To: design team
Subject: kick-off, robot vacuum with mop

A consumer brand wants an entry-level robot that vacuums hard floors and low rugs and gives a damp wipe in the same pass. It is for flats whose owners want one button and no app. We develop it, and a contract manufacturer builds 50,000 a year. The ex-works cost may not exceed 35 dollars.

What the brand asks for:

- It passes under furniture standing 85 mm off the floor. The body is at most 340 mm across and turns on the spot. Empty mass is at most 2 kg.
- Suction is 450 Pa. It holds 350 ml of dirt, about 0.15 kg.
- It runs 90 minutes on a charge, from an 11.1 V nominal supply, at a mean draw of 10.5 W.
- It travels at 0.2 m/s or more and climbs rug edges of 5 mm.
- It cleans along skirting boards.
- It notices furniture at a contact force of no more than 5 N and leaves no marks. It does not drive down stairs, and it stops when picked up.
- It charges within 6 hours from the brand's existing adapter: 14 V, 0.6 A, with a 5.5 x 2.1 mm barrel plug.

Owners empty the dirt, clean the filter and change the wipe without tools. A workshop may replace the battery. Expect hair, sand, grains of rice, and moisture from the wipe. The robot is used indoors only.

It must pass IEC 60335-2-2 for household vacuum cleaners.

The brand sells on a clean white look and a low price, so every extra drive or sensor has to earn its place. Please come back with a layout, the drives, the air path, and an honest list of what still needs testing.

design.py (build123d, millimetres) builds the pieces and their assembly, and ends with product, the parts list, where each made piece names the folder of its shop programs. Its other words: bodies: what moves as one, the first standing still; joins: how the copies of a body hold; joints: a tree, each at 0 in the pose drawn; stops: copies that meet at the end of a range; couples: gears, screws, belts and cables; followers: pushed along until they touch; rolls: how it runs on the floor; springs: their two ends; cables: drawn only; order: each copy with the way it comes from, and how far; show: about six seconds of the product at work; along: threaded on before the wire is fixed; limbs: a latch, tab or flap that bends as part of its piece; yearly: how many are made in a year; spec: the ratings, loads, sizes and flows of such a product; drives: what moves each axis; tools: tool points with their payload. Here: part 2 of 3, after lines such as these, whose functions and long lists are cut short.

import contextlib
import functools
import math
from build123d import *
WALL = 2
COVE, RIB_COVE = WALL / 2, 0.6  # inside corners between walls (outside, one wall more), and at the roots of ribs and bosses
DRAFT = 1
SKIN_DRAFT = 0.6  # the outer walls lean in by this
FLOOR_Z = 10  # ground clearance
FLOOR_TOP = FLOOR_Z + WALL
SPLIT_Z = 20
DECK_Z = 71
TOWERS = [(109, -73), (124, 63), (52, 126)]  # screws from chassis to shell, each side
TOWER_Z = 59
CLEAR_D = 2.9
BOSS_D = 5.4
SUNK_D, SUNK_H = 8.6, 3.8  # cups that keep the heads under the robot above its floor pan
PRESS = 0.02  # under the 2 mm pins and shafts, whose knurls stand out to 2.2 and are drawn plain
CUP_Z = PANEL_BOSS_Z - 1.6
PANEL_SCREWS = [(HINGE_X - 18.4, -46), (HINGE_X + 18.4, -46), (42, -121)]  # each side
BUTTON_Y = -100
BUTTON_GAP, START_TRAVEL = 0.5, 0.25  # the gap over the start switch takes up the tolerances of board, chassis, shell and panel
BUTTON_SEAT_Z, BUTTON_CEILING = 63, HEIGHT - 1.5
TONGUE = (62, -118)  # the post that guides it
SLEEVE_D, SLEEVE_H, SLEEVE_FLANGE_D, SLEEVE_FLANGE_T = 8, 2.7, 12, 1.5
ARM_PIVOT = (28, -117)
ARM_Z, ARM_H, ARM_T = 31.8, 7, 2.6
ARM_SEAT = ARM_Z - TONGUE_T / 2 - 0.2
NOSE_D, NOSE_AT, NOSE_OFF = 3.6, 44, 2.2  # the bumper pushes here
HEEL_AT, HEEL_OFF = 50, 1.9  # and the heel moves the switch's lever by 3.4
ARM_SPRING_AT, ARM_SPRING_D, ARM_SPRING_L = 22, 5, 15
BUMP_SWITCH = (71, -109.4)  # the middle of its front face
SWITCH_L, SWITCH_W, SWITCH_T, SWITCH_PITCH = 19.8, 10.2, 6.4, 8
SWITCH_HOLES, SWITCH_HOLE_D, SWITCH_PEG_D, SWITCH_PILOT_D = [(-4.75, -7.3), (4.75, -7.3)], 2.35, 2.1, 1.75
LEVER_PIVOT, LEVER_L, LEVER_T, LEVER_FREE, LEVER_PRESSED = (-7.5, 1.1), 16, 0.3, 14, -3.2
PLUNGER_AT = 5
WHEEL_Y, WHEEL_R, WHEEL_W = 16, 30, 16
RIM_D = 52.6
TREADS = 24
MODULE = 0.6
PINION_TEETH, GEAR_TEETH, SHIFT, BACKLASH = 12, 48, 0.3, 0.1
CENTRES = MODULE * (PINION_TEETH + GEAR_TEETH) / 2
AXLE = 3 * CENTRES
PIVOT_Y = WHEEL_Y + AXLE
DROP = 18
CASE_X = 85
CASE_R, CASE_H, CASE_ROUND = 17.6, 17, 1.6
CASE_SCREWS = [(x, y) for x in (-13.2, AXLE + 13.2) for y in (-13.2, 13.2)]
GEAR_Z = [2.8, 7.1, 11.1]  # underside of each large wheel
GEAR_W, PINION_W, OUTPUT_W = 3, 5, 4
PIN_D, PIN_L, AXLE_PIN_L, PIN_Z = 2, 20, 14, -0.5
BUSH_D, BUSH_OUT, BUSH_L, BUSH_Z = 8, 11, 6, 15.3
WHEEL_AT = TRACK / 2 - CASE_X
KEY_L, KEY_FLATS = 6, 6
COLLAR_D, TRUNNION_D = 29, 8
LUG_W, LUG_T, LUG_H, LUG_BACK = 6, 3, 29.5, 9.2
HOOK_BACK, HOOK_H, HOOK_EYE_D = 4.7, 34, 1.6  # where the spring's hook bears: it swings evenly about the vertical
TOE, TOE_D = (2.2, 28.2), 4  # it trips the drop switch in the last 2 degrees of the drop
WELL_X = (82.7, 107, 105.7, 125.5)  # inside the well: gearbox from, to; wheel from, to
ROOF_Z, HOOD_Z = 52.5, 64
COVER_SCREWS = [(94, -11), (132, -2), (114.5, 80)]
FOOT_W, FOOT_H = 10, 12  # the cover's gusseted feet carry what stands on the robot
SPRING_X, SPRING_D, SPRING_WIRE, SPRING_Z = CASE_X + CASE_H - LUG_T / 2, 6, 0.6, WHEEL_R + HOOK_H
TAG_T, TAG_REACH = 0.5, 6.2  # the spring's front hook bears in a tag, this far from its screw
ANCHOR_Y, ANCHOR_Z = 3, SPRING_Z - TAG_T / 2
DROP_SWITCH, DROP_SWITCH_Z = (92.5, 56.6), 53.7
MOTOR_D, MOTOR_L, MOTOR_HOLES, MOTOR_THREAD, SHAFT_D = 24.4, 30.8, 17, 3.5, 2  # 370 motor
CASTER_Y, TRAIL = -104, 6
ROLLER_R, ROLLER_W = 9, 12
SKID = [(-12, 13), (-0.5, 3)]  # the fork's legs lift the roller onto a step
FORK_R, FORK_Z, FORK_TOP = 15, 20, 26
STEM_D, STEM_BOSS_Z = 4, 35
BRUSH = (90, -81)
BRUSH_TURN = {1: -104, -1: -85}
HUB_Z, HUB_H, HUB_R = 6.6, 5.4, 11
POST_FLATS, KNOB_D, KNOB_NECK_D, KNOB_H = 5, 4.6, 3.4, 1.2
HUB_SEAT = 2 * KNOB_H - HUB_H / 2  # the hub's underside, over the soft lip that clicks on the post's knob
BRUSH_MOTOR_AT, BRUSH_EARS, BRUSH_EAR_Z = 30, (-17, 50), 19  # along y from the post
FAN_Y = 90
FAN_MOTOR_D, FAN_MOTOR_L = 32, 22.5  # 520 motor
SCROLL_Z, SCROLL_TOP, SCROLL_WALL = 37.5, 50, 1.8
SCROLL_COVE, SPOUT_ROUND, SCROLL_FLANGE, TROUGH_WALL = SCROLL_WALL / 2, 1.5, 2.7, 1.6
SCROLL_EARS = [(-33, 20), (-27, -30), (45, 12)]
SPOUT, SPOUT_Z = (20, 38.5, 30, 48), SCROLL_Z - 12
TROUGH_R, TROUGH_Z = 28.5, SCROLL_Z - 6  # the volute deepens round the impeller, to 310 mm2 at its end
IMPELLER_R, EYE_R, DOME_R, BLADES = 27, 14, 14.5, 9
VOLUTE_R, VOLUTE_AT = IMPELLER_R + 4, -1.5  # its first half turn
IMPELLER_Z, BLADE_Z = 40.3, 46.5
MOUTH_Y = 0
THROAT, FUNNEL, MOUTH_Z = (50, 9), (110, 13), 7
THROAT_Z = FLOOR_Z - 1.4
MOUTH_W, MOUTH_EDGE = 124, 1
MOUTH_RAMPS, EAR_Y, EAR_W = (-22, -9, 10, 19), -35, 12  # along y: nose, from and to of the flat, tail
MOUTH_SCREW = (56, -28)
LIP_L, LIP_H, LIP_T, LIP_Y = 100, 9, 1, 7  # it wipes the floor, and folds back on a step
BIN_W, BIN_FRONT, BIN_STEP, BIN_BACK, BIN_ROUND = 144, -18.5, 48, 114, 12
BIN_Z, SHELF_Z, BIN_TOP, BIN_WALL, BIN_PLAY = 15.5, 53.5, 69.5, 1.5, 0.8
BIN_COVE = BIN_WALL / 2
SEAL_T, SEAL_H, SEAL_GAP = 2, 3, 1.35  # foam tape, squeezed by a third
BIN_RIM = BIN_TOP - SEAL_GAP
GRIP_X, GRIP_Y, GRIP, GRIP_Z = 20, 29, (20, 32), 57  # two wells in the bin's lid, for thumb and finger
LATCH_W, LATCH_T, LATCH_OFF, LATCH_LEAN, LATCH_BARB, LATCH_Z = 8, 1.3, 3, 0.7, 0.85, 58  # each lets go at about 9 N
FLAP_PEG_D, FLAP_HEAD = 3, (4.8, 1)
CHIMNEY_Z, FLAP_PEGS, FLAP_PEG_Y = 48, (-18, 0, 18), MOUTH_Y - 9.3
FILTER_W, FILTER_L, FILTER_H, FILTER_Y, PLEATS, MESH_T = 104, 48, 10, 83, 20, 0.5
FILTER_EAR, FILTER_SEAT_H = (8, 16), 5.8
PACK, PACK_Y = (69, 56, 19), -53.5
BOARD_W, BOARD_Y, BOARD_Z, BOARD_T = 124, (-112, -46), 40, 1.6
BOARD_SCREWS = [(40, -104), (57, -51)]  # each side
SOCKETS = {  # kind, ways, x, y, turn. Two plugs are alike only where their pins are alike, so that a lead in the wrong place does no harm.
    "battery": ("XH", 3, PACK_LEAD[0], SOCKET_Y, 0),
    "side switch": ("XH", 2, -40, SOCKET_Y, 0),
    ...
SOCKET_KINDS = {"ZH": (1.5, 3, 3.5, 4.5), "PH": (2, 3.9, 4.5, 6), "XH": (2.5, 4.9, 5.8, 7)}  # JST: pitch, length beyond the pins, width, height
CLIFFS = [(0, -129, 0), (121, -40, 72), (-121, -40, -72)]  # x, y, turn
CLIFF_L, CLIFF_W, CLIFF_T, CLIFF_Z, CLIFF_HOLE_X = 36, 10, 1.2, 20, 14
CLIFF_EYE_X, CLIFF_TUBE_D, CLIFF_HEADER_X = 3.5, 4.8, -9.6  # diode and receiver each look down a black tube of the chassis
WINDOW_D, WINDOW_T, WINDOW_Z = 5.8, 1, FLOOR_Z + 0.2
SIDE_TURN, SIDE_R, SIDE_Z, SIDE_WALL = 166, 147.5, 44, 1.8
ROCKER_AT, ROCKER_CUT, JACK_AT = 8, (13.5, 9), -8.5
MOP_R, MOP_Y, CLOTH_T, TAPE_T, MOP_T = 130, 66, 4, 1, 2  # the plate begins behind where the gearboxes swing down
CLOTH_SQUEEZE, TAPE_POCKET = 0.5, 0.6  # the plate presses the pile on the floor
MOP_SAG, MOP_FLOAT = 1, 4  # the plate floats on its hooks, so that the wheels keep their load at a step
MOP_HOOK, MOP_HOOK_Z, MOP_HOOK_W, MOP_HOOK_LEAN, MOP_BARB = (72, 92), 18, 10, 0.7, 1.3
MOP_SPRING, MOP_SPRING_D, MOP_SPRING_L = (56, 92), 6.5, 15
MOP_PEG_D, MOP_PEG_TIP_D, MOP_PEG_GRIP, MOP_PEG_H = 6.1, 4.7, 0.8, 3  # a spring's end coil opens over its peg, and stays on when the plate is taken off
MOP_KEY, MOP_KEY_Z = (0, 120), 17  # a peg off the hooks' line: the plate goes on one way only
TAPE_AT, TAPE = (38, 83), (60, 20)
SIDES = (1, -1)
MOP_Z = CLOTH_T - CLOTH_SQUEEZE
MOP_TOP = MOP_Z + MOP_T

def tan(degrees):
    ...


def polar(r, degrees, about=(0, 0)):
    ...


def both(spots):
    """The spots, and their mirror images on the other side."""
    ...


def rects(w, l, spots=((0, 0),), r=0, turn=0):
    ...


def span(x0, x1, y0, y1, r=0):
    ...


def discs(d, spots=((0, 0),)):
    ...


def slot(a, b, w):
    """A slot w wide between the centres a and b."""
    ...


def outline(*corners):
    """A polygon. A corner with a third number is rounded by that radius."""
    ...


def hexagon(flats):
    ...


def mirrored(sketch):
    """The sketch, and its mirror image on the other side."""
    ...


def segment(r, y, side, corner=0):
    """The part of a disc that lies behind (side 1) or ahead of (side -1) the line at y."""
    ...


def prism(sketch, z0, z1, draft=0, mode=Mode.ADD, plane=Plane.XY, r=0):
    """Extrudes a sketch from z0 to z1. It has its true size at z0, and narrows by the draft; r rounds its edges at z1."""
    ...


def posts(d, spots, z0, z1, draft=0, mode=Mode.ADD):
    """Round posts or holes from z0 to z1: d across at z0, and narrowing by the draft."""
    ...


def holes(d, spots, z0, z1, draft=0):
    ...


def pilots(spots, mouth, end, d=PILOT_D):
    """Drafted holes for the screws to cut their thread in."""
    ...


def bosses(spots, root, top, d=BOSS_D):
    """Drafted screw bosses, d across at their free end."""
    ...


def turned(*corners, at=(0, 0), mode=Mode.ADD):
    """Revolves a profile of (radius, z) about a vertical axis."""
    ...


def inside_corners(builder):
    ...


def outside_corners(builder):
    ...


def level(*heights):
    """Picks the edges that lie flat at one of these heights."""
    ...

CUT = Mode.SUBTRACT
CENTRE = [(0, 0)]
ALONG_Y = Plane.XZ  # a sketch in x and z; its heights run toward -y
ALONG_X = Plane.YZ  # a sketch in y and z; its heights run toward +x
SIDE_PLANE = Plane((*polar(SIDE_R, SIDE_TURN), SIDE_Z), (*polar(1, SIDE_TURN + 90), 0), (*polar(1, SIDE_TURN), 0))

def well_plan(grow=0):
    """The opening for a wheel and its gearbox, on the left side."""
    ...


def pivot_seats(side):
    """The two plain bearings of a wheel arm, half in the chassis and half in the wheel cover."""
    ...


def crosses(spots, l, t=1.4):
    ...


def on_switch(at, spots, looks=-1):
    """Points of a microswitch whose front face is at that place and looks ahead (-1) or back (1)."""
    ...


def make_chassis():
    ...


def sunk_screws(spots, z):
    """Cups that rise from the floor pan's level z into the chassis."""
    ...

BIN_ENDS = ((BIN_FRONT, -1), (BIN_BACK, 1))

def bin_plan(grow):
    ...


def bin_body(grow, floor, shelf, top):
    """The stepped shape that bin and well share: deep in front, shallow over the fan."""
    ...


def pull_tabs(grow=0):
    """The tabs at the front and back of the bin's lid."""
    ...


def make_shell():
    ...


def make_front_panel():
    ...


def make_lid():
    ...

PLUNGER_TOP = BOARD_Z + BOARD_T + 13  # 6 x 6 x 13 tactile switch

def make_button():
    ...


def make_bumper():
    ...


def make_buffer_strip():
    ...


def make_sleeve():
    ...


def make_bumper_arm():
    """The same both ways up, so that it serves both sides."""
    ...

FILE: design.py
# Wheel modules


def involute(teeth, shift, turn=0):
    """A spur gear of 20 degrees pressure angle, with a tooth at the angle turn."""
    pressure, r = math.radians(20), MODULE * teeth / 2
    base, tip, root = r * math.cos(pressure), r + MODULE * (1 + shift), r - MODULE * (1.25 - shift)
    thick = math.pi / 2 + 2 * shift * math.tan(pressure) - BACKLASH / 2 / MODULE
    inv = lambda a: math.tan(a) - a
    half = lambda at: math.degrees(thick / teeth + inv(pressure) - inv(math.acos(min(base / at, 1))))
    low = max(base, root)
    flank = (low, (low + tip) / 2, tip)
    with BuildSketch() as gear:
        with BuildLine():
            for k in range(teeth):
                a = turn + 360 * k / teeth
                following = a + 360 / teeth
                ThreePointArc(*[polar(at, a - half(at)) for at in flank])
                Line(polar(tip, a - half(tip)), polar(tip, a + half(tip)))
                ThreePointArc(*[polar(at, a + half(at)) for at in flank[::-1]])
                foot = [polar(low, a + half(low)), polar(low, following - half(low))]
                if base > root:
                    ThreePointArc(foot[0], polar(root, (a + following) / 2), foot[1])
                else:
                    Line(*foot)
        make_face()
    return gear.sketch


def gear_wheel(width):
    """The large wheel, thinned to a web between hub and rim."""
    prism(involute(GEAR_TEETH, -SHIFT, 180 / GEAR_TEETH), 0, width)
    for z0, z1 in ((0, width / 2 - 0.9), (width / 2 + 0.9, width)):
        prism(discs(23) - discs(10), z0, z1, mode=CUT)


@functools.cache
def make_motor_pinion():
    with BuildPart() as pinion:
        prism(involute(PINION_TEETH, SHIFT), 0, PINION_W)
        holes(SHAFT_D - PRESS, CENTRE, 0, PINION_W)
    return pinion.part


@functools.cache
def make_cluster_gear():
    with BuildPart() as gear:
        gear_wheel(GEAR_W)
        prism(involute(PINION_TEETH, SHIFT), GEAR_W, GEAR_W + PINION_W)
        holes(PIN_D + 0.12, CENTRE, 0, GEAR_W + PINION_W)
    return gear.part


AXLE_BORE = PIN_Z + AXLE_PIN_L + 0.4 - GEAR_Z[2]


def axle_key(play=0):
    return discs(BUSH_D - 0.3 + play) & rects(10, KEY_FLATS + play)


@functools.cache
def make_output_gear():
    """With the wheel's axle: it runs on a pin at one end and in the bush at the other."""
    foot, end = GEAR_Z[1] - GEAR_Z[2], WHEEL_AT - 1 - GEAR_Z[2]
    with BuildPart() as gear:
        gear_wheel(OUTPUT_W)
        posts(5.6, CENTRE, 0, foot, DRAFT)
        posts(BUSH_D - 0.1, CENTRE, OUTPUT_W, end - KEY_L + 0.2, SKIN_DRAFT)
        prism(axle_key(), end - KEY_L + 0.2, end, SKIN_DRAFT)
        holes(PIN_D + 0.12, CENTRE, foot, AXLE_BORE)
        pilots(CENTRE, end, AXLE_BORE)
    return gear.part


PINS = [(k * CENTRES, 0) for k in (1, 2, 3)]
MOTOR_SCREWS = [(0, side * MOTOR_HOLES / 2) for side in SIDES]


def lug():
    """The spring hooks into its eye, its front meets the end of the cover's slot, and its toe presses the drop switch."""
    eye, top = (-HOOK_BACK - HOOK_EYE_D / 2, HOOK_H), HOOK_H + SPRING_D / 2 + 0.2
    plate = outline((-LUG_W / 2 - 2, CASE_R - 1.2), (LUG_W / 2, CASE_R - 1.2), (LUG_W / 2, LUG_H), (-HOOK_BACK, LUG_H + 0.8, 0.5), (-HOOK_BACK, top), (-LUG_BACK, top, 2), (-LUG_BACK, LUG_H - 1, 4))
    return plate + discs(TOE_D, [TOE]) + discs(4, [eye]) - discs(HOOK_EYE_D, [eye])


@functools.cache
def make_right_gear_case():
    with BuildPart() as case:
        prism(slot((0, 0), (AXLE, 0), 2 * CASE_R), CASE_H, 0, DRAFT, r=CASE_ROUND)
        posts(BOSS_D + 0.6, CASE_SCREWS, CASE_H, WALL, SKIN_DRAFT)
        fillet(inside_corners(case).filter_by(level(WALL), reverse=True), RIB_COVE)
        prism(lug(), CASE_H - LUG_T, CASE_H)
        prism(slot((0, 0), (AXLE, 0), 2 * CASE_R - 3.6), CASE_H, WALL, DRAFT, CUT, r=COVE)
        # the collar that holds the motor is the arm's inner journal
        posts(COLLAR_D + 2, CENTRE, 0, -WALL, DRAFT)
        posts(COLLAR_D, CENTRE, -WALL, -7, SKIN_DRAFT)
        holes(MOTOR_D + 0.5, CENTRE, -7, 0, DRAFT)
        holes(6.5, CENTRE, 0, WALL)
        holes(3.2, MOTOR_SCREWS, 0, WALL)
        # two pins lie shut in between case and cover; the axle's pin is knurled, and its boss is relieved for the gear's gate
        for pin, top, bore, relief in zip(PINS, (GEAR_Z[0] - 0.2, GEAR_Z[1] - 0.2, GEAR_Z[1] - 0.2), (PIN_D + 0.06, PIN_D + 0.06, PIN_D - PRESS), (0, 0, 0.6)):
            bosses([pin], WALL, top - relief, 4.8)
            posts(3.2, [pin], WALL, top)
            posts(4.8, [pin], 0, PIN_Z - 1.2)
            holes(bore, [pin], PIN_Z, top)
        pilots(CASE_SCREWS, CASE_H, CASE_H - 8)
        holes(2.5, CASE_SCREWS, WALL, CASE_H - 9.5, DRAFT)
    return case.part


@functools.cache
def make_left_gear_case():
    with BuildPart() as case:
        mirror(make_right_gear_case(), Plane.XZ)
    return case.part


@functools.cache
def make_gear_cover():
    top = CASE_H + WALL
    with BuildPart() as cover:
        prism(slot((0, 0), (AXLE, 0), 2 * CASE_R) + discs(BOSS_D + 0.6, CASE_SCREWS), CASE_H, top)
        prism(slot((0, 0), (AXLE, 0), 2 * CASE_R - 3.8) - slot((0, 0), (AXLE, 0), 2 * CASE_R - 6.2), CASE_H - 1.4, CASE_H)  # lap
        for pin, z in zip(PINS, GEAR_Z[:2]):
            foot = z + GEAR_W + PINION_W + 0.2
            bosses([pin], CASE_H, foot, 4.8)
            posts(4.8, [pin], top, PIN_Z + PIN_L + 1.4, DRAFT)
            holes(PIN_D + 0.05 + 2 * (PIN_Z + PIN_L - foot) * tan(SKIN_DRAFT), [pin], foot, PIN_Z + PIN_L + 0.2, SKIN_DRAFT)
        posts(BUSH_OUT + 3.6, PINS[2:], CASE_H, BUSH_Z + 0.2, DRAFT)
        posts(BUSH_OUT + 3.6, PINS[2:], top, BUSH_Z + BUSH_L + 1, DRAFT)
        holes(BUSH_OUT - 0.08, PINS[2:], BUSH_Z, BUSH_Z + BUSH_L)
        holes(BUSH_OUT + 0.14, PINS[2:], BUSH_Z, BUSH_Z + BUSH_L / 2 + 0.2, 2)  # lead-in
        holes(BUSH_D + 0.6, PINS[2:], BUSH_Z, BUSH_Z + BUSH_L + 1)
        # the trunnion is the arm's outer journal
        shoulder = WELL_X[1] - CASE_X - 0.3
        posts(TRUNNION_D + 2.4, CENTRE, top, shoulder, DRAFT)
        posts(TRUNNION_D, CENTRE, shoulder, shoulder + 4, SKIN_DRAFT)
        holes(4.8, CENTRE, CASE_H, shoulder + 2.4, DRAFT)
        holes(CLEAR_D, CASE_SCREWS, CASE_H, top)
    return cover.part


def rim_section():
    """The outside of the wheel's rim, with the rib that keys the tyre."""
    edge = RIM_D / 2 - WHEEL_W / 2 * tan(DRAFT)
    half = [(edge, WHEEL_W / 2), (RIM_D / 2, 1, 0.4), (RIM_D / 2 + 0.9, 1)]
    return half + [(r, -z, *rounded) for r, z, *rounded in half[::-1]]


@functools.cache
def make_wheel():
    inner = RIM_D / 2 - WALL
    with BuildPart() as wheel:
        turned((0, 1), (inner, 1), (inner + 0.15, WHEEL_W / 2), *rim_section(), (inner + 0.15, -WHEEL_W / 2), (inner, -1), (0, -1))
        posts(11.6, CENTRE, -1, -1 - KEY_L + 0.4, DRAFT)
        posts(10.4, CENTRE, 1, 5.5, DRAFT)
        fillet(inside_corners(wheel), COVE)
        spokes = Sketch([rects(inner - 3.5, 1.3, [polar(inner / 2 + 2.7, a)], turn=a) for a in range(0, 360, 60)])
        for way in SIDES:
            prism(spokes, way, way * 5.5, SKIN_DRAFT)
        fillet(inside_corners(wheel), RIB_COVE)
        prism(axle_key(0.1), -1 - KEY_L, -1, SKIN_DRAFT, CUT)
        prism(discs(7), 6, 1, DRAFT, CUT, r=RIB_COVE)
        holes(CLEAR_D, CENTRE, -1, 1)
    return wheel.part


@functools.cache
def make_tyre():
    half = WHEEL_W / 2
    with BuildPart() as tyre:
        turned(*rim_section(), (WHEEL_R - 0.8, -half), (WHEEL_R, -half + 0.8), (WHEEL_R, half - 0.8), (WHEEL_R - 0.8, half))
        for way in SIDES:  # staggered tread
            angles = [360 / TREADS * (k + way / 4) for k in range(TREADS)]
            prism(Sketch([rects(3, 2.6, [polar(WHEEL_R, a)], turn=a) for a in angles]), 0, way * half, mode=CUT)
    return tyre.part


@functools.cache
def hood(grow):
    """The outside (grow = WALL) or inside (0) of the left wheel cover: a box over the gearbox, a hump over the tyre."""
    with BuildPart() as hump:
        prism(span(WELL_X[2] - grow, WELL_X[3] + grow, -100, 100), WHEEL_R, HOOD_Z + 1, DRAFT)
        prism(discs(2 * (HOOD_Z - WHEEL_R - WALL + grow), [(WHEEL_Y, WHEEL_R)]), 0, 200, mode=Mode.INTERSECT, plane=ALONG_X)
        prism(span(0, 200, -100, 100), WHEEL_R, ROOF_Z - 4 * WALL, mode=CUT)
        fillet(outside_corners(hump).filter_by(level(ROOF_Z - 4 * WALL), reverse=True), COVE + grow)
    with BuildPart() as body:
        prism(well_plan(grow), WHEEL_R, ROOF_Z - WALL + grow, DRAFT, r=COVE + grow)
        add(hump.part)
    return body.part


LUG_STOP_Y = PIVOT_Y - LUG_W / 2 / math.cos(math.radians(DROP)) - (ROOF_Z - WHEEL_R) * tan(DROP)


@functools.cache
def cover_foot():
    """About its screw, with the hood toward -x: a plate between two gussets."""
    half = FOOT_W / 2
    with BuildPart() as foot:
        prism(span(-8, half, -half, half), 0, FOOT_H, SKIN_DRAFT)
        prism(outline((-9, FOOT_H), (-7, FOOT_H), (half, WALL + 1), (half, FOOT_H + 1), (-9, FOOT_H + 1)), -FOOT_W, FOOT_W, mode=CUT, plane=ALONG_Y)
        prism(rects(2 * FOOT_W, FOOT_W - 3), FOOT_H, WALL, SKIN_DRAFT, CUT)
    return foot.part


@functools.cache
def make_left_wheel_cover():
    ceiling = ROOF_Z - WALL
    screw, peg = on_switch(DROP_SWITCH, SWITCH_HOLES, 1)
    boss_foot = WHEEL_R + CASE_R + 0.7
    with BuildPart() as cover:
        add(hood(WALL))
        fillet(inside_corners(cover), COVE)
        add([Location((x, y, WHEEL_R), turn) * cover_foot() for (x, y), turn in zip(COVER_SCREWS, (-90, 0, 0))])
        fillet(inside_corners(cover), RIB_COVE)
        add(hood(0), mode=CUT)
        prism(span(WELL_X[0] - 0.5, CASE_X + CASE_H + WALL + 0.5, WHEEL_Y + 3, WHEEL_Y + 4.6), ceiling, WHEEL_R + CASE_R)  # the arm stops here when the robot stands
        bosses([screw], ROOF_Z, DROP_SWITCH_Z)
        bosses([screw], ceiling, boss_foot)
        bosses([peg], ROOF_Z, DROP_SWITCH_Z, 3.8)
        fillet(inside_corners(cover), RIB_COVE)
        pivot_seats(1)
        holes(CLEAR_D, COVER_SCREWS, WHEEL_R, WHEEL_R + WALL)
        prism(span(CASE_X + CASE_H - LUG_T - 0.8, CASE_X + CASE_H + 0.8, LUG_STOP_Y, PIVOT_Y + LUG_BACK + 0.8), ceiling, ROOF_Z, mode=CUT)
        bosses([(SPRING_X, ANCHOR_Y)], ROOF_Z, ANCHOR_Z, BOSS_D - 0.2)
        prism(span(SPRING_X - 0.7, SPRING_X + 0.7, ANCHOR_Y + 1.5, ANCHOR_Y + 7), ROOF_Z, SPRING_Z - SPRING_D / 2 - 1.5, SKIN_DRAFT)
        pilots([(SPRING_X, ANCHOR_Y)], ANCHOR_Z, ROOF_Z)
        pilots([screw], DROP_SWITCH_Z, boss_foot, SWITCH_PILOT_D)
        posts(SWITCH_PEG_D, [peg], DROP_SWITCH_Z, DROP_SWITCH_Z + 4)
    return cover.part


@functools.cache
def make_right_wheel_cover():
    with BuildPart() as cover:
        mirror(make_left_wheel_cover(), Plane.YZ)
    return cover.part


# Caster, about its swivel axis


@functools.cache
def make_caster_fork():
    inner = ROLLER_W / 2 + 0.3
    with BuildPart() as fork:
        prism(outline((SKID[0][0] - 0.2, FORK_Z), *[(*corner, 2) for corner in SKID], (TRAIL + 3.5, SKID[1][1], 3), (TRAIL + 5.5, FORK_Z)), -10, 10, plane=ALONG_X)
        prism(mirrored(outline((inner, FORK_Z), (inner + 0.17, 2), (inner + 2.13, 2), (inner + 2.3, FORK_Z))), -20, 20, mode=Mode.INTERSECT, plane=ALONG_Y)
        posts(2 * FORK_R, CENTRE, FORK_Z, FORK_Z + WALL)
        posts(8.2, CENTRE, FORK_Z + WALL, FORK_TOP - 0.6, DRAFT)
        posts(6, CENTRE, FORK_TOP - 0.6, FORK_TOP)  # a small thrust ring swivels lightly
        holes(STEM_D - 0.08, CENTRE, FORK_Z, FORK_TOP)
        prism(discs(PIN_D - PRESS, [(TRAIL, ROLLER_R)]), -10, 10, mode=CUT, plane=ALONG_X)
    return fork.part


@functools.cache
def make_caster_roller():
    half, inner = ROLLER_W / 2, ROLLER_R - 2.4
    side = [(PIN_D / 2 + 0.08, half), (2.6, half), (2.7, 0.9), (inner, 0.9), (inner + 0.1, half - 0.3), (ROLLER_R - 0.9, half - 0.3), (ROLLER_R - 0.3, half - 2.5), (ROLLER_R, 1)]
    with BuildPart() as roller:
        turned(*side, *[(r, -z) for r, z in side[::-1]])
    return roller.part


STEM_HEAD_D, STEM_HEAD_T, CLIP_Z, CLIP_GROOVE, CLIP_T = 7, 1.3, STEM_BOSS_Z + 0.2, 3.2, 0.6
STEM_TOP = CLIP_Z + 2.4


def stem_profile(groove=True):
    r = STEM_D / 2
    neck = [(r, CLIP_Z), (CLIP_GROOVE / 2, CLIP_Z), (CLIP_GROOVE / 2, CLIP_Z + CLIP_T + 0.05), (r, CLIP_Z + CLIP_T + 0.05)]
    return [(0, FORK_Z - STEM_HEAD_T), (STEM_HEAD_D / 2 - 0.3, FORK_Z - STEM_HEAD_T), (STEM_HEAD_D / 2, FORK_Z - STEM_HEAD_T + 0.3), (STEM_HEAD_D / 2, FORK_Z), (r, FORK_Z),
            *(neck if groove else []), (r, STEM_TOP - 0.4), (r - 0.4, STEM_TOP), (0, STEM_TOP)]


def make_caster_stem():
    with BuildPart() as stem:
        turned(*stem_profile())
    return stem.part


# Fan, about its axis


def volute(grow=0):
    """The scroll's plan: two half turns that widen toward the spout."""
    x0, x1, _, end = SPOUT[0] - grow, SPOUT[1] + grow, SPOUT[2], SPOUT[3] + grow
    small, small_at = VOLUTE_R + grow, VOLUTE_AT
    back = small_at - small
    tongue = (x0, math.sqrt(small**2 - (x0 - small_at) ** 2))
    with BuildSketch() as plan:
        with BuildLine():
            ThreePointArc(tongue, (small_at, small), (back, 0))
            ThreePointArc((back, 0), ((back + x1) / 2, (back - x1) / 2), (x1, 0))
            Polyline((x1, 0), (x1, end), (x0, end), tongue)
        make_face()
        fillet(plan.vertices().group_by(Axis.Y)[-1], SPOUT_ROUND + grow)
    return plan.sketch


def trough(grow=0):
    """The deep part of the volute, beside the impeller: from the far side round to the spout."""
    x0, inner, back = SPOUT[0] - grow, TROUGH_R - grow, VOLUTE_AT - VOLUTE_R - grow
    with BuildSketch() as plan:
        add(volute(grow) - discs(2 * inner) - span(-50, x0, 0, SPOUT[3] + 2 * SCROLL_WALL))
        add(discs(-back - inner, [((back - inner) / 2, 0)]) & span(back - 1, 0, 0, VOLUTE_R))
        fillet(plan.vertices().sort_by_distance((x0, 0, 0))[0], SPOUT_ROUND + grow)
    return plan.sketch


def scroll_ears():
    return Sketch([slot((x, y), (0.8 * x, 0.8 * y), 7) for x, y in SCROLL_EARS])


@functools.cache
def make_scroll_base():
    x0, x1, y0, y1 = SPOUT
    with BuildPart() as base:
        prism(volute(SCROLL_FLANGE) + scroll_ears(), SCROLL_Z, SCROLL_Z + WALL)
        prism(trough(TROUGH_WALL), SCROLL_Z, TROUGH_Z - TROUGH_WALL, DRAFT, r=SCROLL_COVE + TROUGH_WALL)
        posts(FAN_MOTOR_D + 3.2, CENTRE, SCROLL_Z, SCROLL_Z - 3)
        fillet(inside_corners(base), SCROLL_COVE)
        prism(span(x0 - 1.3, x1 + 1.3, y0 - 1.5, y1 + 1.3, SPOUT_ROUND + 1.3), TROUGH_Z + SCROLL_COVE, SPOUT_Z, SKIN_DRAFT)
        prism(trough(), SCROLL_Z + WALL, TROUGH_Z, DRAFT, CUT, r=SCROLL_COVE)
        prism(span(x0 + 0.3, x1 - 0.3, y0, y1 - 0.3, SPOUT_ROUND - 0.3), TROUGH_Z + SCROLL_COVE, SPOUT_Z, SKIN_DRAFT, CUT)
        holes(FAN_MOTOR_D + 0.4, CENTRE, SCROLL_Z, SCROLL_Z - 3)
        holes(6.5, CENTRE, SCROLL_Z, SCROLL_Z + WALL)
        holes(3.2, MOTOR_SCREWS, SCROLL_Z, SCROLL_Z + WALL)
        holes(CLEAR_D, SCROLL_EARS, SCROLL_Z, SCROLL_Z + WALL)
    return base.part


SCROLL_EAR_TOP = SCROLL_Z + WALL + 2.6


@functools.cache
def make_scroll_cover():
    foot, ceiling = SCROLL_Z + WALL, SCROLL_TOP - SCROLL_WALL
    with BuildPart() as cover:
        prism(volute(SCROLL_WALL), foot, SCROLL_TOP, DRAFT, r=SCROLL_COVE + SCROLL_WALL)
        prism(scroll_ears(), foot, SCROLL_EAR_TOP)
        prism(volute(), foot, ceiling, DRAFT, CUT, r=SCROLL_COVE)
        guard = discs(8) + [rects(2 * EYE_R + 2, 1.6, turn=a) for a in range(0, 180, 45)]
        prism(discs(2 * EYE_R) - guard, ceiling, SCROLL_TOP, mode=CUT)
        holes(CLEAR_D, SCROLL_EARS, foot, SCROLL_EAR_TOP)
    return cover.part


def blades():
    """Backward-curved, for a fan that turns anticlockwise seen from above."""
    with BuildSketch() as sketch:
        with BuildLine(mode=Mode.PRIVATE):
            line = ThreePointArc(polar(EYE_R + 1.8, 0), polar(21, -23), polar(IMPELLER_R - 0.9, -43))
        with PolarLocations(0, BLADES):
            SlotArc(line, 1.2)
    return sketch.sketch


@functools.cache
def make_impeller():
    plate, dome, bore = IMPELLER_Z + 1.2, IMPELLER_Z + 2.2, (SHAFT_D - PRESS) / 2
    with BuildPart() as impeller:  # domed over the motor's screws
        posts(2 * (IMPELLER_R + WALL), CENTRE, IMPELLER_Z, plate)
        prism(blades(), plate, BLADE_Z, DRAFT)
        fillet(inside_corners(impeller), RIB_COVE)
        posts(2 * IMPELLER_R, CENTRE, IMPELLER_Z, BLADE_Z, mode=Mode.INTERSECT)
        holes(2 * DOME_R, CENTRE, IMPELLER_Z, plate)
        turned((bore, IMPELLER_Z + 1.7), (bore + 0.15, IMPELLER_Z), (2.5, IMPELLER_Z), (2.6, dome, RIB_COVE), (11.6, dome, RIB_COVE), (DOME_R - 0.8, IMPELLER_Z), (DOME_R, IMPELLER_Z), (DOME_R, plate),
               (DOME_R - 0.4, plate, RIB_COVE), (12, dome + 1.2, RIB_COVE + 1.2), (2.6, dome + 1.2, RIB_COVE), (2.4, BLADE_Z - 0.5), (bore, BLADE_Z - 0.5))
    return impeller.part


def make_impeller_shroud():
    with BuildPart() as shroud:  # its lip centres it between the blades
        turned((EYE_R, BLADE_Z - 0.6), (EYE_R + 1.2, BLADE_Z - 0.6), (EYE_R + 1.2, BLADE_Z), (IMPELLER_R, BLADE_Z), (IMPELLER_R, BLADE_Z + 1.1), (EYE_R, BLADE_Z + 1.1))
    return shroud.part


OUTLET_D, FAN_GASKET_T, MOUTH_GASKET_T = 32, 5, 5


def make_fan_gasket():
    with BuildPart() as gasket:
        prism(discs(OUTLET_D + 12) - discs(OUTLET_D), 0, FAN_GASKET_T)
    return gasket.part


# Mouth and bin


@functools.cache
def make_suction_mouth():
    """A shallow skid with a ramp on every side, so that it rides over what it meets."""
    screws = both([(MOUTH_SCREW[0], MOUTH_SCREW[1] - MOUTH_Y)])
    (nose, flat, heel, tail), half, edge = MOUTH_RAMPS, MOUTH_W / 2, FLOOR_Z - MOUTH_EDGE
    with BuildPart() as mouth:
        for front, x0, x1 in ((nose, -half, half), (EAR_Y, half - EAR_W, half), (EAR_Y, -half, EAR_W - half)):
            prism(outline((front, FLOOR_Z), (front, edge), (flat, MOUTH_Z), (heel, MOUTH_Z), (tail, edge), (tail, FLOOR_Z)), x0, x1, plane=ALONG_X)
        prism(mirrored(outline((half - 5, MOUTH_Z), (half + 1, MOUTH_Z), (half + 1, edge), (half, edge))), -50, 50, mode=CUT, plane=ALONG_Y)
        sunk_screws(screws, FLOOR_Z)
        funnel = rects(*FUNNEL, [(0, (THROAT[1] - FUNNEL[1]) / 2 + 0.5)], 6)
        loft([Pos(0, 0, MOUTH_Z) * funnel.face(), Pos(0, 0, THROAT_Z) * rects(*THROAT, r=4).face()], ruled=True, mode=CUT)
        prism(rects(*THROAT, r=4), THROAT_Z, FLOOR_Z, mode=CUT)
        prism(rects(LIP_L + 0.3, LIP_T + 0.1, [(0, LIP_Y)]), MOUTH_Z, LIP_H, 0.5, CUT)
    return mouth.part


def make_mouth_lip():
    with BuildPart() as lip:
        prism(rects(LIP_L, LIP_H, r=0.6), 0, LIP_T)
    return lip.part


def gasket_plan(grow=0, y=0):
    return rects(THROAT[0] + 11 + 2 * grow, THROAT[1] + 11 + 2 * grow, [(0, y)], 6 + grow)


def make_mouth_gasket():
    with BuildPart() as gasket:
        prism(gasket_plan() - rects(THROAT[0] + 1, THROAT[1] + 1, r=4.5), 0, MOUTH_GASKET_T)
    return gasket.part


SHELF_TOP = SHELF_Z + BIN_WALL
LID_LIP = -SEAL_T


def filter_plan(grow, y=0):
    return rects(FILTER_W + 2 * grow, FILTER_L + 2 * grow, [(0, y)], 2 + grow)


@functools.cache
def make_dust_bin(staked=True):
    floor, pegs = BIN_Z + BIN_WALL, [(x, FLAP_PEG_Y) for x in FLAP_PEGS]
    half, back, front = THROAT[0] / 2 + 0.5, THROAT[1] / 2 + 0.5, BIN_FRONT + 1.3
    seat_top = SHELF_TOP + FILTER_SEAT_H
    head_d, head_h = FLAP_HEAD if staked else (FLAP_PEG_D, FLAP_HEAD[1] * (FLAP_HEAD[0] / FLAP_PEG_D) ** 2)
    with BuildPart() as dust_bin:
        add(bin_body(0, BIN_Z, SHELF_Z, BIN_RIM))
        # the lid's latches catch under these fins
        prism(Sketch([span(x - 0.7, x + 0.7, y - way, y + way * LATCH_OFF) for y, way in BIN_ENDS for x in (-2.4, 2.4)]), BIN_RIM, LATCH_Z, 0.55)
        fillet(inside_corners(dust_bin), RIB_COVE)
        add(bin_body(-BIN_WALL, floor, SHELF_TOP, BIN_TOP), mode=CUT)
        # the chimney keeps the dirt from falling back; a blind chamber ahead of it carries the flap
        wide, rear = half + BIN_WALL, MOUTH_Y + back + BIN_WALL
        prism(outline((-wide, front), (wide, front), (wide, rear, 3), (-wide, rear, 3)), floor, CHIMNEY_Z, SKIN_DRAFT)
        # seat of the filter, over the outlet, flared for its foam
        prism(filter_plan(SEAL_GAP + 1.6, FILTER_Y), SHELF_TOP, seat_top, SKIN_DRAFT)
        prism(filter_plan(SEAL_GAP + 0.04, FILTER_Y), seat_top, SHELF_TOP, SKIN_DRAFT, CUT)
        fillet(inside_corners(dust_bin), BIN_COVE)
        prism(filter_plan(SEAL_GAP + 1, FILTER_Y), seat_top, seat_top - 1.8, 30, CUT)
        holes(OUTLET_D, [(0, FAN_Y)], SHELF_Z, SHELF_TOP)
        # the chimney's bore, the chamber, and the flap's pegs
        prism(rects(2 * half, 2 * back, [(0, MOUTH_Y)], 3), BIN_Z, CHIMNEY_Z, SKIN_DRAFT, CUT)
        prism(span(-half, half, front + 1.1, MOUTH_Y - back - BIN_WALL, 1.5), BIN_Z, CHIMNEY_Z - BIN_WALL, SKIN_DRAFT, CUT, r=BIN_COVE)
        posts(FLAP_PEG_D, pegs, CHIMNEY_Z, CHIMNEY_Z + FLAP_T)
        posts(head_d, pegs, CHIMNEY_Z + FLAP_T, CHIMNEY_Z + FLAP_T + head_h)  # heat-staked over the flap
    return dust_bin.part


def latch_barb():
    """Of a latch, as (distance from the bin's wall, z): its root, and the ramp that lies under the fins."""
    neck, tip = LATCH_OFF + 0.05, LATCH_OFF - LATCH_BARB
    return [(LATCH_OFF + LATCH_LEAN, BIN_TOP), (neck, LATCH_Z + 0.15), (tip, LATCH_Z + 0.15 - neck + tip)]


def at_bin_ends(*corners):
    """An outline in y and z at the bin's front and back."""
    return Sketch([outline(*[(y + way * out, z) for out, z in corners]) for y, way in BIN_ENDS])


@functools.cache
def make_bin_lid():
    root, neck, tip = latch_barb()
    foot, wells = tip[1] - 2.6, both([(GRIP_X, GRIP_Y)])
    latch = at_bin_ends(root, neck, tip, (tip[0], tip[1] - 0.5), (neck[0] + 0.5, foot), (neck[0] + LATCH_T - 0.2, foot), (root[0] + LATCH_T, BIN_TOP))
    with BuildPart() as lid:
        prism(latch, -LATCH_W, LATCH_W, plane=ALONG_X)
        prism(rects(LATCH_W, 300), BIN_TOP, foot, DRAFT, Mode.INTERSECT)
        prism(bin_plan(0) + pull_tabs(), BIN_TOP, DECK_Z)
        prism(Sketch([span(-LATCH_W / 2 - 1, LATCH_W / 2 + 1, y + way * 0.3, y + way * root[0]) for y, way in BIN_ENDS]), BIN_TOP, DECK_Z, mode=CUT)  # the mould reaches each barb through these
        prism(bin_plan(LID_LIP), BIN_TOP, BIN_TOP - 4, SKIN_DRAFT)
        prism(bin_plan(LID_LIP - 1.2), BIN_TOP - 4, BIN_TOP, SKIN_DRAFT, CUT)
        prism(rects(GRIP[0] + 2 * BIN_WALL, GRIP[1] + 2 * BIN_WALL, wells, 6 + BIN_WALL), BIN_TOP, GRIP_Z - BIN_WALL, DRAFT, r=BIN_COVE + BIN_WALL)
        prism(rects(*GRIP, wells, 6), DECK_Z, GRIP_Z, DRAFT, CUT, r=BIN_COVE)
        prism(rects(1.2, 24, both([(FILTER_W / 2 - 2, FILTER_Y)])), BIN_TOP, SHELF_TOP + FILTER_H + MESH_T + 0.4, SKIN_DRAFT)  # these keep the filter in its seat
        fillet(inside_corners(lid).filter_by(lambda edge: BIN_FRONT < edge.center().Y < BIN_BACK), BIN_COVE)
        fillet(lid.edges().filter_by(level(DECK_Z)).filter_by(lambda edge: abs(edge.center().X) < GRIP_X + GRIP[0] and abs(edge.center().Y - GRIP_Y) < GRIP[1]), BIN_COVE + BIN_WALL)
    return lid.part


def make_lid_seal():
    """Under the lid, drawn free; the bin's rim presses into it."""
    with BuildPart() as seal:
        prism(bin_plan(0) - bin_plan(LID_LIP), BIN_TOP - SEAL_T, BIN_TOP)
        fillet(seal.faces().sort_by(Axis.Z)[-1].inner_wires()[0].edges(), BIN_COVE)  # it lies into the corner at the lid's lip
    return seal.part


def make_filter_seal():
    with BuildPart() as seal:
        prism(filter_plan(SEAL_T) - filter_plan(0), BIN_COVE, BIN_COVE + SEAL_H)
    return seal.part


FLAP_T, FLAP_L = 0.5, 20.2


def make_inlet_flap():
    """About the middle peg."""
    with BuildPart() as flap:
        prism(span(-THROAT[0] / 2 - 1.5, THROAT[0] / 2 + 1.5, -4.7, FLAP_L - 4.7, 3) - discs(FLAP_PEG_D + 0.2, [(x, 0) for x in FLAP_PEGS]), 0, FLAP_T)
    return flap.part


@functools.cache
def make_filter_frame():
    with BuildPart() as frame:
        prism(filter_plan(0.07), FILTER_H - 1.2, 0, 0.5)
        # it is pulled out by two ears, on which it would stand proud if it went in upside down
        prism(filter_plan(0.07) + rects(FILTER_W + 2 * FILTER_EAR[0], FILTER_EAR[1], r=4), FILTER_H - 1.2, FILTER_H)
        prism(rects(FILTER_W - 3, FILTER_L - 3, r=0.6), 0, FILTER_H - 1.2, 0.5, CUT)
        pane = (FILTER_W - 8) / 4
        prism(rects(pane - 2, FILTER_L - 9, [((k - 1.5) * pane, 0) for k in range(4)], 1), FILTER_H - 1.2, FILTER_H, mode=CUT)
    return frame.part


def make_filter_mesh():
    with BuildPart() as mesh:
        prism(rects(FILTER_W - 1, FILTER_L - 1, r=2), 0, MESH_T)
    return mesh.part


def make_filter_pleats():
    w, low, high = FILTER_W - 3.2, 2, FILTER_H - 1.2
    folds = [(-w / 2 + w * k / (2 * PLEATS), low + 0.9 if k % 2 else high) for k in range(2 * PLEATS + 1)]
    with BuildPart() as pleats:
        prism(outline(*folds, *[(x, z - 0.9) for x, z in folds[::-1]]), -(FILTER_L - 3.2) / 2, (FILTER_L - 3.2) / 2, plane=ALONG_Y)
    return pleats.part


# Mop


def mop_windows():
    """Under each barb the plate is open, so that the mould reaches it."""
    x, y = MOP_HOOK
    return mirrored(span(x - MOP_HOOK_LEAN, x + 3, y - MOP_HOOK_W / 2 - 1, y + MOP_HOOK_W / 2 + 1))


def mop_barb():
    """Of a hook, in x and z: its root, and the ramp on which the plate hangs when the robot is lifted."""
    x, z = MOP_HOOK[0], MOP_HOOK_Z + MOP_SAG - 0.2
    return [(x - MOP_HOOK_LEAN, MOP_TOP), (x, z), (x + MOP_BARB, z + MOP_BARB)]

@functools.cache
def mop_peg():
    """A cross that grips a spring's end coil at its foot, and tapers clear of the working coils."""
    with BuildPart() as peg:
        turned((0, 0), (MOP_PEG_D / 2, 0), (MOP_PEG_D / 2, MOP_PEG_GRIP), (MOP_PEG_TIP_D / 2, MOP_PEG_H), (0, MOP_PEG_H))
        prism(crosses(CENTRE, 2 * MOP_PEG_D, 1.2), 0, MOP_PEG_H, mode=Mode.INTERSECT)
    return peg.part


@functools.cache
def make_mop_plate():
    top, (x, y), (root, neck, tip) = MOP_TOP, MOP_HOOK, mop_barb()
    end = tip[1] + 3.5
    hook = outline(root, neck, tip, (tip[0], tip[1] + 0.5), (x - 0.5, end), (x - 1.2, end), (root[0] - 1.45, top))
    with BuildPart() as plate:
        prism(mirrored(hook), -y - MOP_HOOK_W, -y + MOP_HOOK_W, plane=ALONG_Y)
        prism(rects(3 * x, MOP_HOOK_W, [(0, y)]), top, end, DRAFT, Mode.INTERSECT)
        prism(segment(MOP_R, MOP_Y, 1, 8), MOP_Z, top)
        prism(outline((MOP_Y, MOP_Z), (MOP_Y + 5, MOP_Z), (MOP_Y, top - 0.8)), -200, 200, mode=CUT, plane=ALONG_X)  # it rides up a step on this bevel
        prism(segment(MOP_R - 1, MOP_Y + 1, 1, 7) - segment(MOP_R - 3, MOP_Y + 3, 1, 5), top, FLOOR_Z - MOP_FLOAT)  # the rim is its upper stop
        add([Pos(*spot, top) * mop_peg() for spot in both([MOP_SPRING])])
        prism(crosses([MOP_KEY], 5, 1.4), top, MOP_KEY_Z, SKIN_DRAFT)
        prism(mop_windows(), MOP_Z, top, mode=CUT)
        prism(rects(TAPE[0] + 1, TAPE[1] + 1, both([TAPE_AT]), 2.5), MOP_Z, MOP_Z + TAPE_POCKET, mode=CUT)
    return plate.part


def make_mop_cloth():
    with BuildPart() as cloth:
        prism(segment(MOP_R + 2, MOP_Y - 2, 1, 9), 0, CLOTH_T)
    return cloth.part


# Boards


def main_board_plan():
    return span(-BOARD_W / 2, BOARD_W / 2, *BOARD_Y, 3)


def make_main_board():
    with BuildPart() as board:
        prism(main_board_plan(), 0, BOARD_T)
        holes(CLEAR_D, both(BOARD_SCREWS), 0, BOARD_T)
    return board.part


def make_cliff_board():
    with BuildPart() as board:
        prism(rects(CLIFF_L, CLIFF_W, r=1.5), 0, CLIFF_T)
        holes(CLEAR_D, [(CLIFF_HOLE_X, 0)], 0, CLIFF_T)
        holes(2.2, [(-CLIFF_HOLE_X, 0)], 0, CLIFF_T)
    return board.part


def make_cliff_window():
    with BuildPart() as window:
        posts(WINDOW_D, CENTRE, 0, WINDOW_T)
    return window.part



HOOK_Y = PIVOT_Y + HOOK_BACK
WHEEL_SPRING_L = HOOK_Y - ANCHOR_Y - TAG_REACH  # inside its hooks
BUTTON_SPRING_L = BUTTON_CEILING - BUTTON_SEAT_Z
SPRINGS = {  # wire, outside, fitted length
    "wheel": (SPRING_WIRE, SPRING_D, WHEEL_SPRING_L),
    "bumper": (0.4, ARM_SPRING_D, ARM_SPRING_L),
    "button": (0.5, 7.5, BUTTON_SPRING_L),
    "mop": (0.4, MOP_SPRING_D, MOP_SPRING_L),
}


def coil(wire, outer, length):
    with BuildPart() as spring:
        prism(discs(outer) - discs(outer - 2 * wire), 0, length)
    return spring.part


def make_wheel_spring():
    return coil(*SPRINGS["wheel"])


def make_bumper_spring():
    return coil(*SPRINGS["bumper"])


def make_button_spring():
    return coil(*SPRINGS["button"])


def make_mop_spring():
    return coil(*SPRINGS["mop"])


# Bought parts


def ring(bore, outer, length):
    with BuildPart() as part:
        prism(discs(outer) - discs(bore), 0, length)
    return part.part


@functools.cache
def pan_screw(d, length, head_d, head_h, point):
    with BuildPart() as screw:
        turned((0, -length), (0.25 if point > 1 else d / 2 - point, -length), (d / 2, point - length), (d / 2, 0), (head_d / 2, 0), (head_d / 2, head_h * 0.55), (head_d / 3, head_h), (0, head_h))
        prism(crosses(CENTRE, head_d / 2, 0.6), head_h - 1.2, head_h, mode=CUT)
    return screw.part


def make_screw(length=8):
    return pan_screw(2.6, length, 4.9, 2.15, 2.1)


def make_switch_screw():
    return pan_screw(2.2, 12, 4.2, 1.8, 1.8)


def make_motor_screw():
    """With a nylon locking patch: liquid thread lock would crack the ABS."""
    return pan_screw(3, 5, 5.6, 2.4, 0.35)


def make_pin(length):
    with BuildPart() as pin:
        posts(PIN_D, CENTRE, 0, length)
        chamfer(pin.edges().filter_by(GeomType.CIRCLE), 0.2)
    return pin.part


def make_anchor_tag():
    with BuildPart() as tag:
        eye = (0, TAG_REACH - HOOK_EYE_D / 2)
        prism(discs(7) + span(SPRING_WIRE - SPRING_D / 2, SPRING_D / 2 - SPRING_WIRE, 0, TAG_REACH + 1.5, 1) - discs(3.2) - discs(HOOK_EYE_D, [eye]), 0, TAG_T)
    return tag.part


def make_stem_clip():
    with BuildPart() as clip:
        prism(discs(7) - discs(CLIP_GROOVE) - span(0, 4, -1.35, 1.35), 0, CLIP_T)
    return clip.part


def motor_can(d, length):
    """A brushed motor's case, its face on z = 0, with two M3 holes."""
    posts(d, CENTRE, 0, -length)
    posts(6.4, CENTRE, 0, 1.5)
    posts(6.4, CENTRE, -length, -length - 1.5)
    holes(d - 7, CENTRE, -4, -length + 4)
    holes(SHAFT_D + 0.06, CENTRE, 1.5, -length - 1.5)
    holes(3, MOTOR_SCREWS, 0, -MOTOR_THREAD)


def armature(d, length, front, back):
    posts(SHAFT_D, CENTRE, front, -length - back)
    posts(d - 7.8, CENTRE, -4.2, -length + 4.2)


ENCODER_PLUG = (15.3, -MOTOR_L + 5)  # where the lead enters, along x and z; its ways from -y: ground, Hall signal, supply, and two for the motor


def make_wheel_motor():
    with BuildPart() as motor:
        motor_can(MOTOR_D, MOTOR_L)
        prism(discs(22) + span(0, ENCODER_PLUG[0] + 2, -5.5, 5.5) - discs(6.4), -MOTOR_L, -MOTOR_L - 1.2)  # Hall board
        prism(rects(4, 11, [(ENCODER_PLUG[0], 0)]), -MOTOR_L, ENCODER_PLUG[1])
        prism(rects(1.5, 4, [(-7.6, 0)]), -MOTOR_L - 1.2, -MOTOR_L - 5)
    return motor.part


def make_wheel_rotor():
    with BuildPart() as rotor:
        armature(MOTOR_D, MOTOR_L, 7.5, 4.5)
        posts(12, CENTRE, -MOTOR_L - 2, -MOTOR_L - 4.5)  # magnet disc
    return rotor.part


def make_fan_motor():
    with BuildPart() as motor:
        motor_can(FAN_MOTOR_D, FAN_MOTOR_L)
        prism(rects(2, 0.4, [(13, -1.2), (13, 1.2)]), -FAN_MOTOR_L, -FAN_MOTOR_L - 2.2)
    return motor.part


def make_fan_rotor():
    with BuildPart() as rotor:
        armature(FAN_MOTOR_D, FAN_MOTOR_L, BLADE_Z - 0.5 - SCROLL_Z, 1)
    return rotor.part


BRUSH_MOTOR_TOP = 43


def make_brush_gearmotor():
    """About the brush's post."""
    ears = [(0, y) for y in BRUSH_EARS]
    with BuildPart() as motor:
        prism(discs(22) + discs(28, [(0, BRUSH_MOTOR_AT)]) + outline((-11, -1), (11, -1), (13.9, BRUSH_MOTOR_AT - 1.5), (-13.9, BRUSH_MOTOR_AT - 1.5)), FLOOR_TOP + 0.3, 23)
        prism(slot(*ears, 8), BRUSH_EAR_Z, BRUSH_EAR_Z + WALL)
        posts(10, CENTRE, FLOOR_Z, FLOOR_TOP + 0.3)
        posts(MOTOR_D, [(0, BRUSH_MOTOR_AT)], 23, BRUSH_MOTOR_TOP)
        posts(6.4, [(0, BRUSH_MOTOR_AT)], BRUSH_MOTOR_TOP, BRUSH_MOTOR_TOP + 1.5)
        prism(rects(0.4, 2, both([(1.2, BRUSH_MOTOR_AT - 8)])), BRUSH_MOTOR_TOP, BRUSH_MOTOR_TOP + 3)
        holes(6.1, CENTRE, FLOOR_Z, 21)
        holes(18, CENTRE, 14, 18)
        holes(CLEAR_D, ears, BRUSH_EAR_Z, BRUSH_EAR_Z + WALL)
    return motor.part


def make_brush_post():
    with BuildPart() as post:
        foot = HUB_Z - HUB_H / 2
        turned((0, foot), (KNOB_NECK_D / 2, foot), (KNOB_D / 2, foot + 0.7), (KNOB_D / 2, foot + KNOB_H), (KNOB_NECK_D / 2, foot + KNOB_H), (KNOB_NECK_D / 2, HUB_Z + HUB_SEAT), (0, HUB_Z + HUB_SEAT))
        prism(hexagon(POST_FLATS), HUB_Z + HUB_SEAT, HUB_Z + HUB_H / 2)
        posts(6, CENTRE, HUB_Z + HUB_H / 2, 20.8)
        posts(17, CENTRE, 14.1, 17.9)
    return post.part


def make_microswitch():
    """The middle of its front face on the origin, the lever toward +y."""
    half = SWITCH_T / 2
    with BuildPart() as switch:
        prism(span(-SWITCH_L / 2, SWITCH_L / 2, -SWITCH_W, 0) + rects(2.6, 4.4, [(LEVER_PIVOT[0], 0)]) - discs(SWITCH_HOLE_D, SWITCH_HOLES), -half, half)
        prism(rects(3, 3, [(LEVER_PIVOT[0], 1.5)]), -1.9, 1.9, mode=CUT)
        holes(1.1, [LEVER_PIVOT], -half + 0.4, half - 0.4)
        prism(rects(4, 4.6, [(LEVER_PIVOT[0] + PLUNGER_AT + 0.2, 0)]), -1.5, 1.5, mode=CUT)
        prism(rects(0.5, 3.4, [(x, -SWITCH_W - 1.7) for x in (-SWITCH_PITCH, 0, SWITCH_PITCH)]), -1.2, 1.2)
    return switch.part


def make_switch_lever():
    with BuildPart() as lever:
        prism(span(0, LEVER_L, -LEVER_T / 2, LEVER_T / 2), -1.8, 1.8)
        prism(span(PLUNGER_AT - 1.2, PLUNGER_AT + 1.2, 0, -2.7), -1.4, 1.4)  # the plunger moves with it
        posts(1, CENTRE, -2.7, 2.7)
    return lever.part


def make_start_switch():
    with BuildPart() as switch:
        prism(rects(6, 6), 0, 3.6)
        holes(3.6, CENTRE, 2.4, 3.6)
        holes(4.6, CENTRE, 1, 2.4)
    return switch.part


def make_start_plunger():
    with BuildPart() as plunger:
        posts(3.5, CENTRE, 2.4, PLUNGER_TOP - BOARD_Z - BOARD_T)
        posts(4.4, CENTRE, 1 + START_TRAVEL, 2.4)
    return plunger.part


def make_rocker_switch():
    """KCD11, its panel face on z = 0."""
    with BuildPart() as switch:
        prism(rects(15, 10.5, r=0.8), 0, 1.5)
        prism(rects(ROCKER_CUT[0] - 0.1, ROCKER_CUT[1] - 0.1), 0, -11)
        prism(outline((-5, 1.5), (5, 1.5), (5, 3.8), (0, 2.2), (-5, 2)), -3.3, 3.3, plane=ALONG_Y)
        prism(mirrored(outline((6.6, -1.9), (7.2, -1.9), (6.6, -6))), -2, 2, plane=ALONG_Y)  # its snap wings
        prism(rects(0.6, 3.6, both([(2.5, 0)])), -11, -15)
    return switch.part


def make_charging_socket():
    """5.5 x 2.1 barrel socket, M8 x 1."""
    with BuildPart() as socket:
        turned((0, -13), (3.25, -13), (3.25, -8), (4, -8), (4, 0), (5, 0), (5, 2), (2.85, 2), (2.85, -7), (1, -7), (1, 0.5), (0, 1))
    return socket.part


def make_socket_nut():
    with BuildPart() as nut:
        prism(hexagon(13) - discs(8), 0, 4)
    return nut.part


def make_battery():
    """Three 18650 cells and their protection board in a sleeve."""
    l, w, h = PACK
    with BuildPart() as pack:
        cells = discs(h, [(k * (w - h) / 2, h / 2) for k in (-1, 0, 1)]) + rects(w - h, h - 3, [(0, h / 2)])
        prism(cells, -l / 2, l / 2, plane=ALONG_X)
    return pack.part


def socket_size(kind, ways):
    pitch, ends, w, h = SOCKET_KINDS[kind]
    return (ways - 1) * pitch + ends, w, h


@functools.cache
def make_socket(kind, ways):
    l, w, h = socket_size(kind, ways)
    with BuildPart() as socket:
        prism(rects(l, w), 0, h)
        prism(rects(l - 1.2, w - 1.2) + rects(l - 3.6, 1, [(0, w / 2 - 0.4)]), 1.5, h, mode=CUT)
    return socket.part


@functools.cache
def make_plug(kind, ways):
    l, w, h = socket_size(kind, ways)
    with BuildPart() as plug:
        prism(rects(l - 1.18, w - 1.18) + rects(l - 3.8, 1, [(0, w / 2 - 0.5)]), 1.5, h)
        prism(rects(l, w - 1.18), h + 0.2, h + 1.5)
        prism(rects(l - 1.18, w - 1.18), h, h + 0.2)
    return plug.part


def make_mop_tape():
    with BuildPart() as tape:
        prism(rects(*TAPE, r=2), 0, TAPE_T)
    return tape.part


# Places

FLIP = Rot(180, 0, 0)


def down(spots, z):
    """Screws driven from above."""
    return [Pos(x, y, z) for x, y in spots]


def up(spots, z):
    """Screws driven from below."""
    return [Pos(x, y, z) * FLIP for x, y in spots]


def facing(origin, x_dir, z_dir):
    return Plane(origin, x_dir, z_dir).location


def in_modules(spots, z):
    """Places in the frames of both wheel modules, the left ones first."""
    return [facing((side * CASE_X, PIVOT_Y, WHEEL_R), (0, -1, 0), (side, 0, 0)) * Pos(x, y, z) for side in SIDES for x, y in spots]


def switch_places(at, z, looks):
    return [facing((side * at[0], at[1], z), (side, 0, 0), (0, 0, side * looks)) for side in SIDES]


def lever_on_heel():
    """The angle at which a bumper switch's lever lies on its arm's heel."""
    (x, y), = on_switch(BUMP_SWITCH, [LEVER_PIVOT])
    along, ahead = ARM_PIVOT[0] + HEEL_AT - x, y - ARM_PIVOT[1] - HEEL_OFF
    return math.degrees(math.atan2(ahead, along) - math.asin((NOSE_D + LEVER_T) / 2 / math.hypot(along, ahead)))


BUMP_SWITCHES = switch_places(BUMP_SWITCH, ARM_Z, -1)
DROP_SWITCHES = switch_places(DROP_SWITCH, DROP_SWITCH_Z + SWITCH_T / 2, 1)
LEVER_REST = lever_on_heel()
FAN = Pos(0, FAN_Y)
CASTER = Pos(0, CASTER_Y)
BRUSHES = [Location((side * BRUSH[0], BRUSH[1], 0), BRUSH_TURN[side]) for side in SIDES]
CLIFF_PLACES = [Location((x, y, 0), turn) for x, y, turn in CLIFFS]
SLEEVE_TOP = SLEEVE_H + SLEEVE_FLANGE_T
BOARD_TOP = BOARD_Z + BOARD_T
SIDE = SIDE_PLANE.location
ARM_SPRING = (ARM_PIVOT[0] + ARM_SPRING_AT, ARM_PIVOT[1] + ARM_T / 2)
CLIFF_HEADER = Location((CLIFF_HEADER_X, 0, CLIFF_Z + CLIFF_T), 90)
SUNK_SEAT = FLOOR_Z + SUNK_H - 1.6


def socket_places(kind, ways):
    return [Location((x, y, BOARD_TOP), turn) for k, n, x, y, turn in SOCKETS.values() if (k, n) == (kind, ways)]


if __name__ == "__main__":
    screw, long_screw = make_screw(8), make_screw(12)
    assembly = Compound(children=[
        Pos() * make_chassis(),  # Chassis-1
        Pos() * make_shell(),  # Shell-1
        *[at * screw for at in up(both(TOWERS), TOWER_Z - WALL)],  # Shell screw
        Pos() * make_front_panel(),  # Front panel-1
        *[at * screw for at in up(both(PANEL_SCREWS), CUP_Z)],  # Panel screw
        Pos() * make_lid(),  # Lid-1
        Pos(0, BUTTON_Y) * make_button(),  # Button-1
        Pos(0, BUTTON_Y, BUTTON_SEAT_Z) * make_button_spring(),  # Button spring-1
        SIDE * Pos(ROCKER_AT, 0) * make_rocker_switch(),  # Side switch-1
        SIDE * Pos(JACK_AT, 0) * make_charging_socket(),  # Charging socket-1
        SIDE * Pos(JACK_AT, 0, -SIDE_WALL - 4) * make_socket_nut(),  # Socket nut-1

        Pos() * make_bumper(),  # Bumper-1
        Pos() * make_buffer_strip(),  # Buffer strip-1
        *[at * make_sleeve() for at in down(both([TONGUE]), SPLIT_Z) + down(both([ARM_PIVOT]), ARM_SEAT)],  # Sleeve
        *[at * screw for at in down(both([TONGUE]), SPLIT_Z + SLEEVE_TOP) + down(both([ARM_PIVOT]), ARM_SEAT + SLEEVE_TOP)],  # Sleeve screw
        *[facing((side * ARM_PIVOT[0], ARM_PIVOT[1], ARM_Z), (side, 0, 0), (0, 0, side)) * make_bumper_arm() for side in SIDES],  # Bumper arm
        *[facing((x, y, ARM_Z), (1, 0, 0), (0, 1, 0)) * make_bumper_spring() for x, y in both([ARM_SPRING])],  # Bumper spring
        *[at * make_microswitch() for at in BUMP_SWITCHES],  # Bumper switch
        *[at * Location(LEVER_PIVOT, LEVER_REST) * make_switch_lever() for at in BUMP_SWITCHES],  # Bumper switch lever
        *[at * make_switch_screw() for at in down(both(on_switch(BUMP_SWITCH, SWITCH_HOLES[:1])), ARM_Z + SWITCH_T / 2)],  # Bumper switch screw

        in_modules(CENTRE, 0)[0] * make_left_gear_case(),  # Left gear case-1
        in_modules(CENTRE, 0)[1] * make_right_gear_case(),  # Right gear case-1
        *[at * make_gear_cover() for at in in_modules(CENTRE, 0)],  # Gear cover
        *[at * screw for at in in_modules(CASE_SCREWS, CASE_H + WALL)],  # Gearbox screw
        *[at * make_wheel_motor() for at in in_modules(CENTRE, 0)],  # Wheel motor
        *[at * make_wheel_rotor() for at in in_modules(CENTRE, 0)],  # Wheel rotor
        *[at * make_motor_screw() for at in in_modules(MOTOR_SCREWS, WALL)],  # Wheel motor screw
        *[at * make_motor_pinion() for at in in_modules(CENTRE, WALL + 0.2)],  # Motor pinion
        *[at * make_pin(PIN_L) for at in in_modules(PINS[:2], PIN_Z)],  # Gear pin
        *[at * make_pin(AXLE_PIN_L) for at in in_modules(PINS[2:], PIN_Z)],  # Axle pin
        *[at * make_cluster_gear() for at in in_modules(PINS[:1], GEAR_Z[0]) + in_modules(PINS[1:2], GEAR_Z[1])],  # Cluster gear
        *[at * make_output_gear() for at in in_modules(PINS[2:], GEAR_Z[2])],  # Output gear
        *[at * ring(BUSH_D, BUSH_OUT, BUSH_L) for at in in_modules(PINS[2:], BUSH_Z)],  # Axle bush
        *[at * make_wheel() for at in in_modules(PINS[2:], WHEEL_AT)],  # Wheel
        *[at * make_tyre() for at in in_modules(PINS[2:], WHEEL_AT)],  # Tyre
        *[at * screw for at in in_modules(PINS[2:], WHEEL_AT + 1)],  # Wheel screw
        Pos() * make_left_wheel_cover(),  # Left wheel cover-1
        Pos() * make_right_wheel_cover(),  # Right wheel cover-1
        *[at * screw for at in down(both(COVER_SCREWS), WHEEL_R + WALL)],  # Wheel cover screw
        *[facing((side * SPRING_X, HOOK_Y, SPRING_Z), (1, 0, 0), (0, -1, 0)) * make_wheel_spring() for side in SIDES],  # Wheel spring
        *[at * make_anchor_tag() for at in down(both([(SPRING_X, ANCHOR_Y)]), ANCHOR_Z)],  # Anchor tag
        *[at * screw for at in down(both([(SPRING_X, ANCHOR_Y)]), ANCHOR_Z + TAG_T)],  # Anchor screw
        *[at * make_microswitch() for at in DROP_SWITCHES],  # Drop switch
        *[at * Location(LEVER_PIVOT, LEVER_FREE) * make_switch_lever() for at in DROP_SWITCHES],  # Drop switch lever
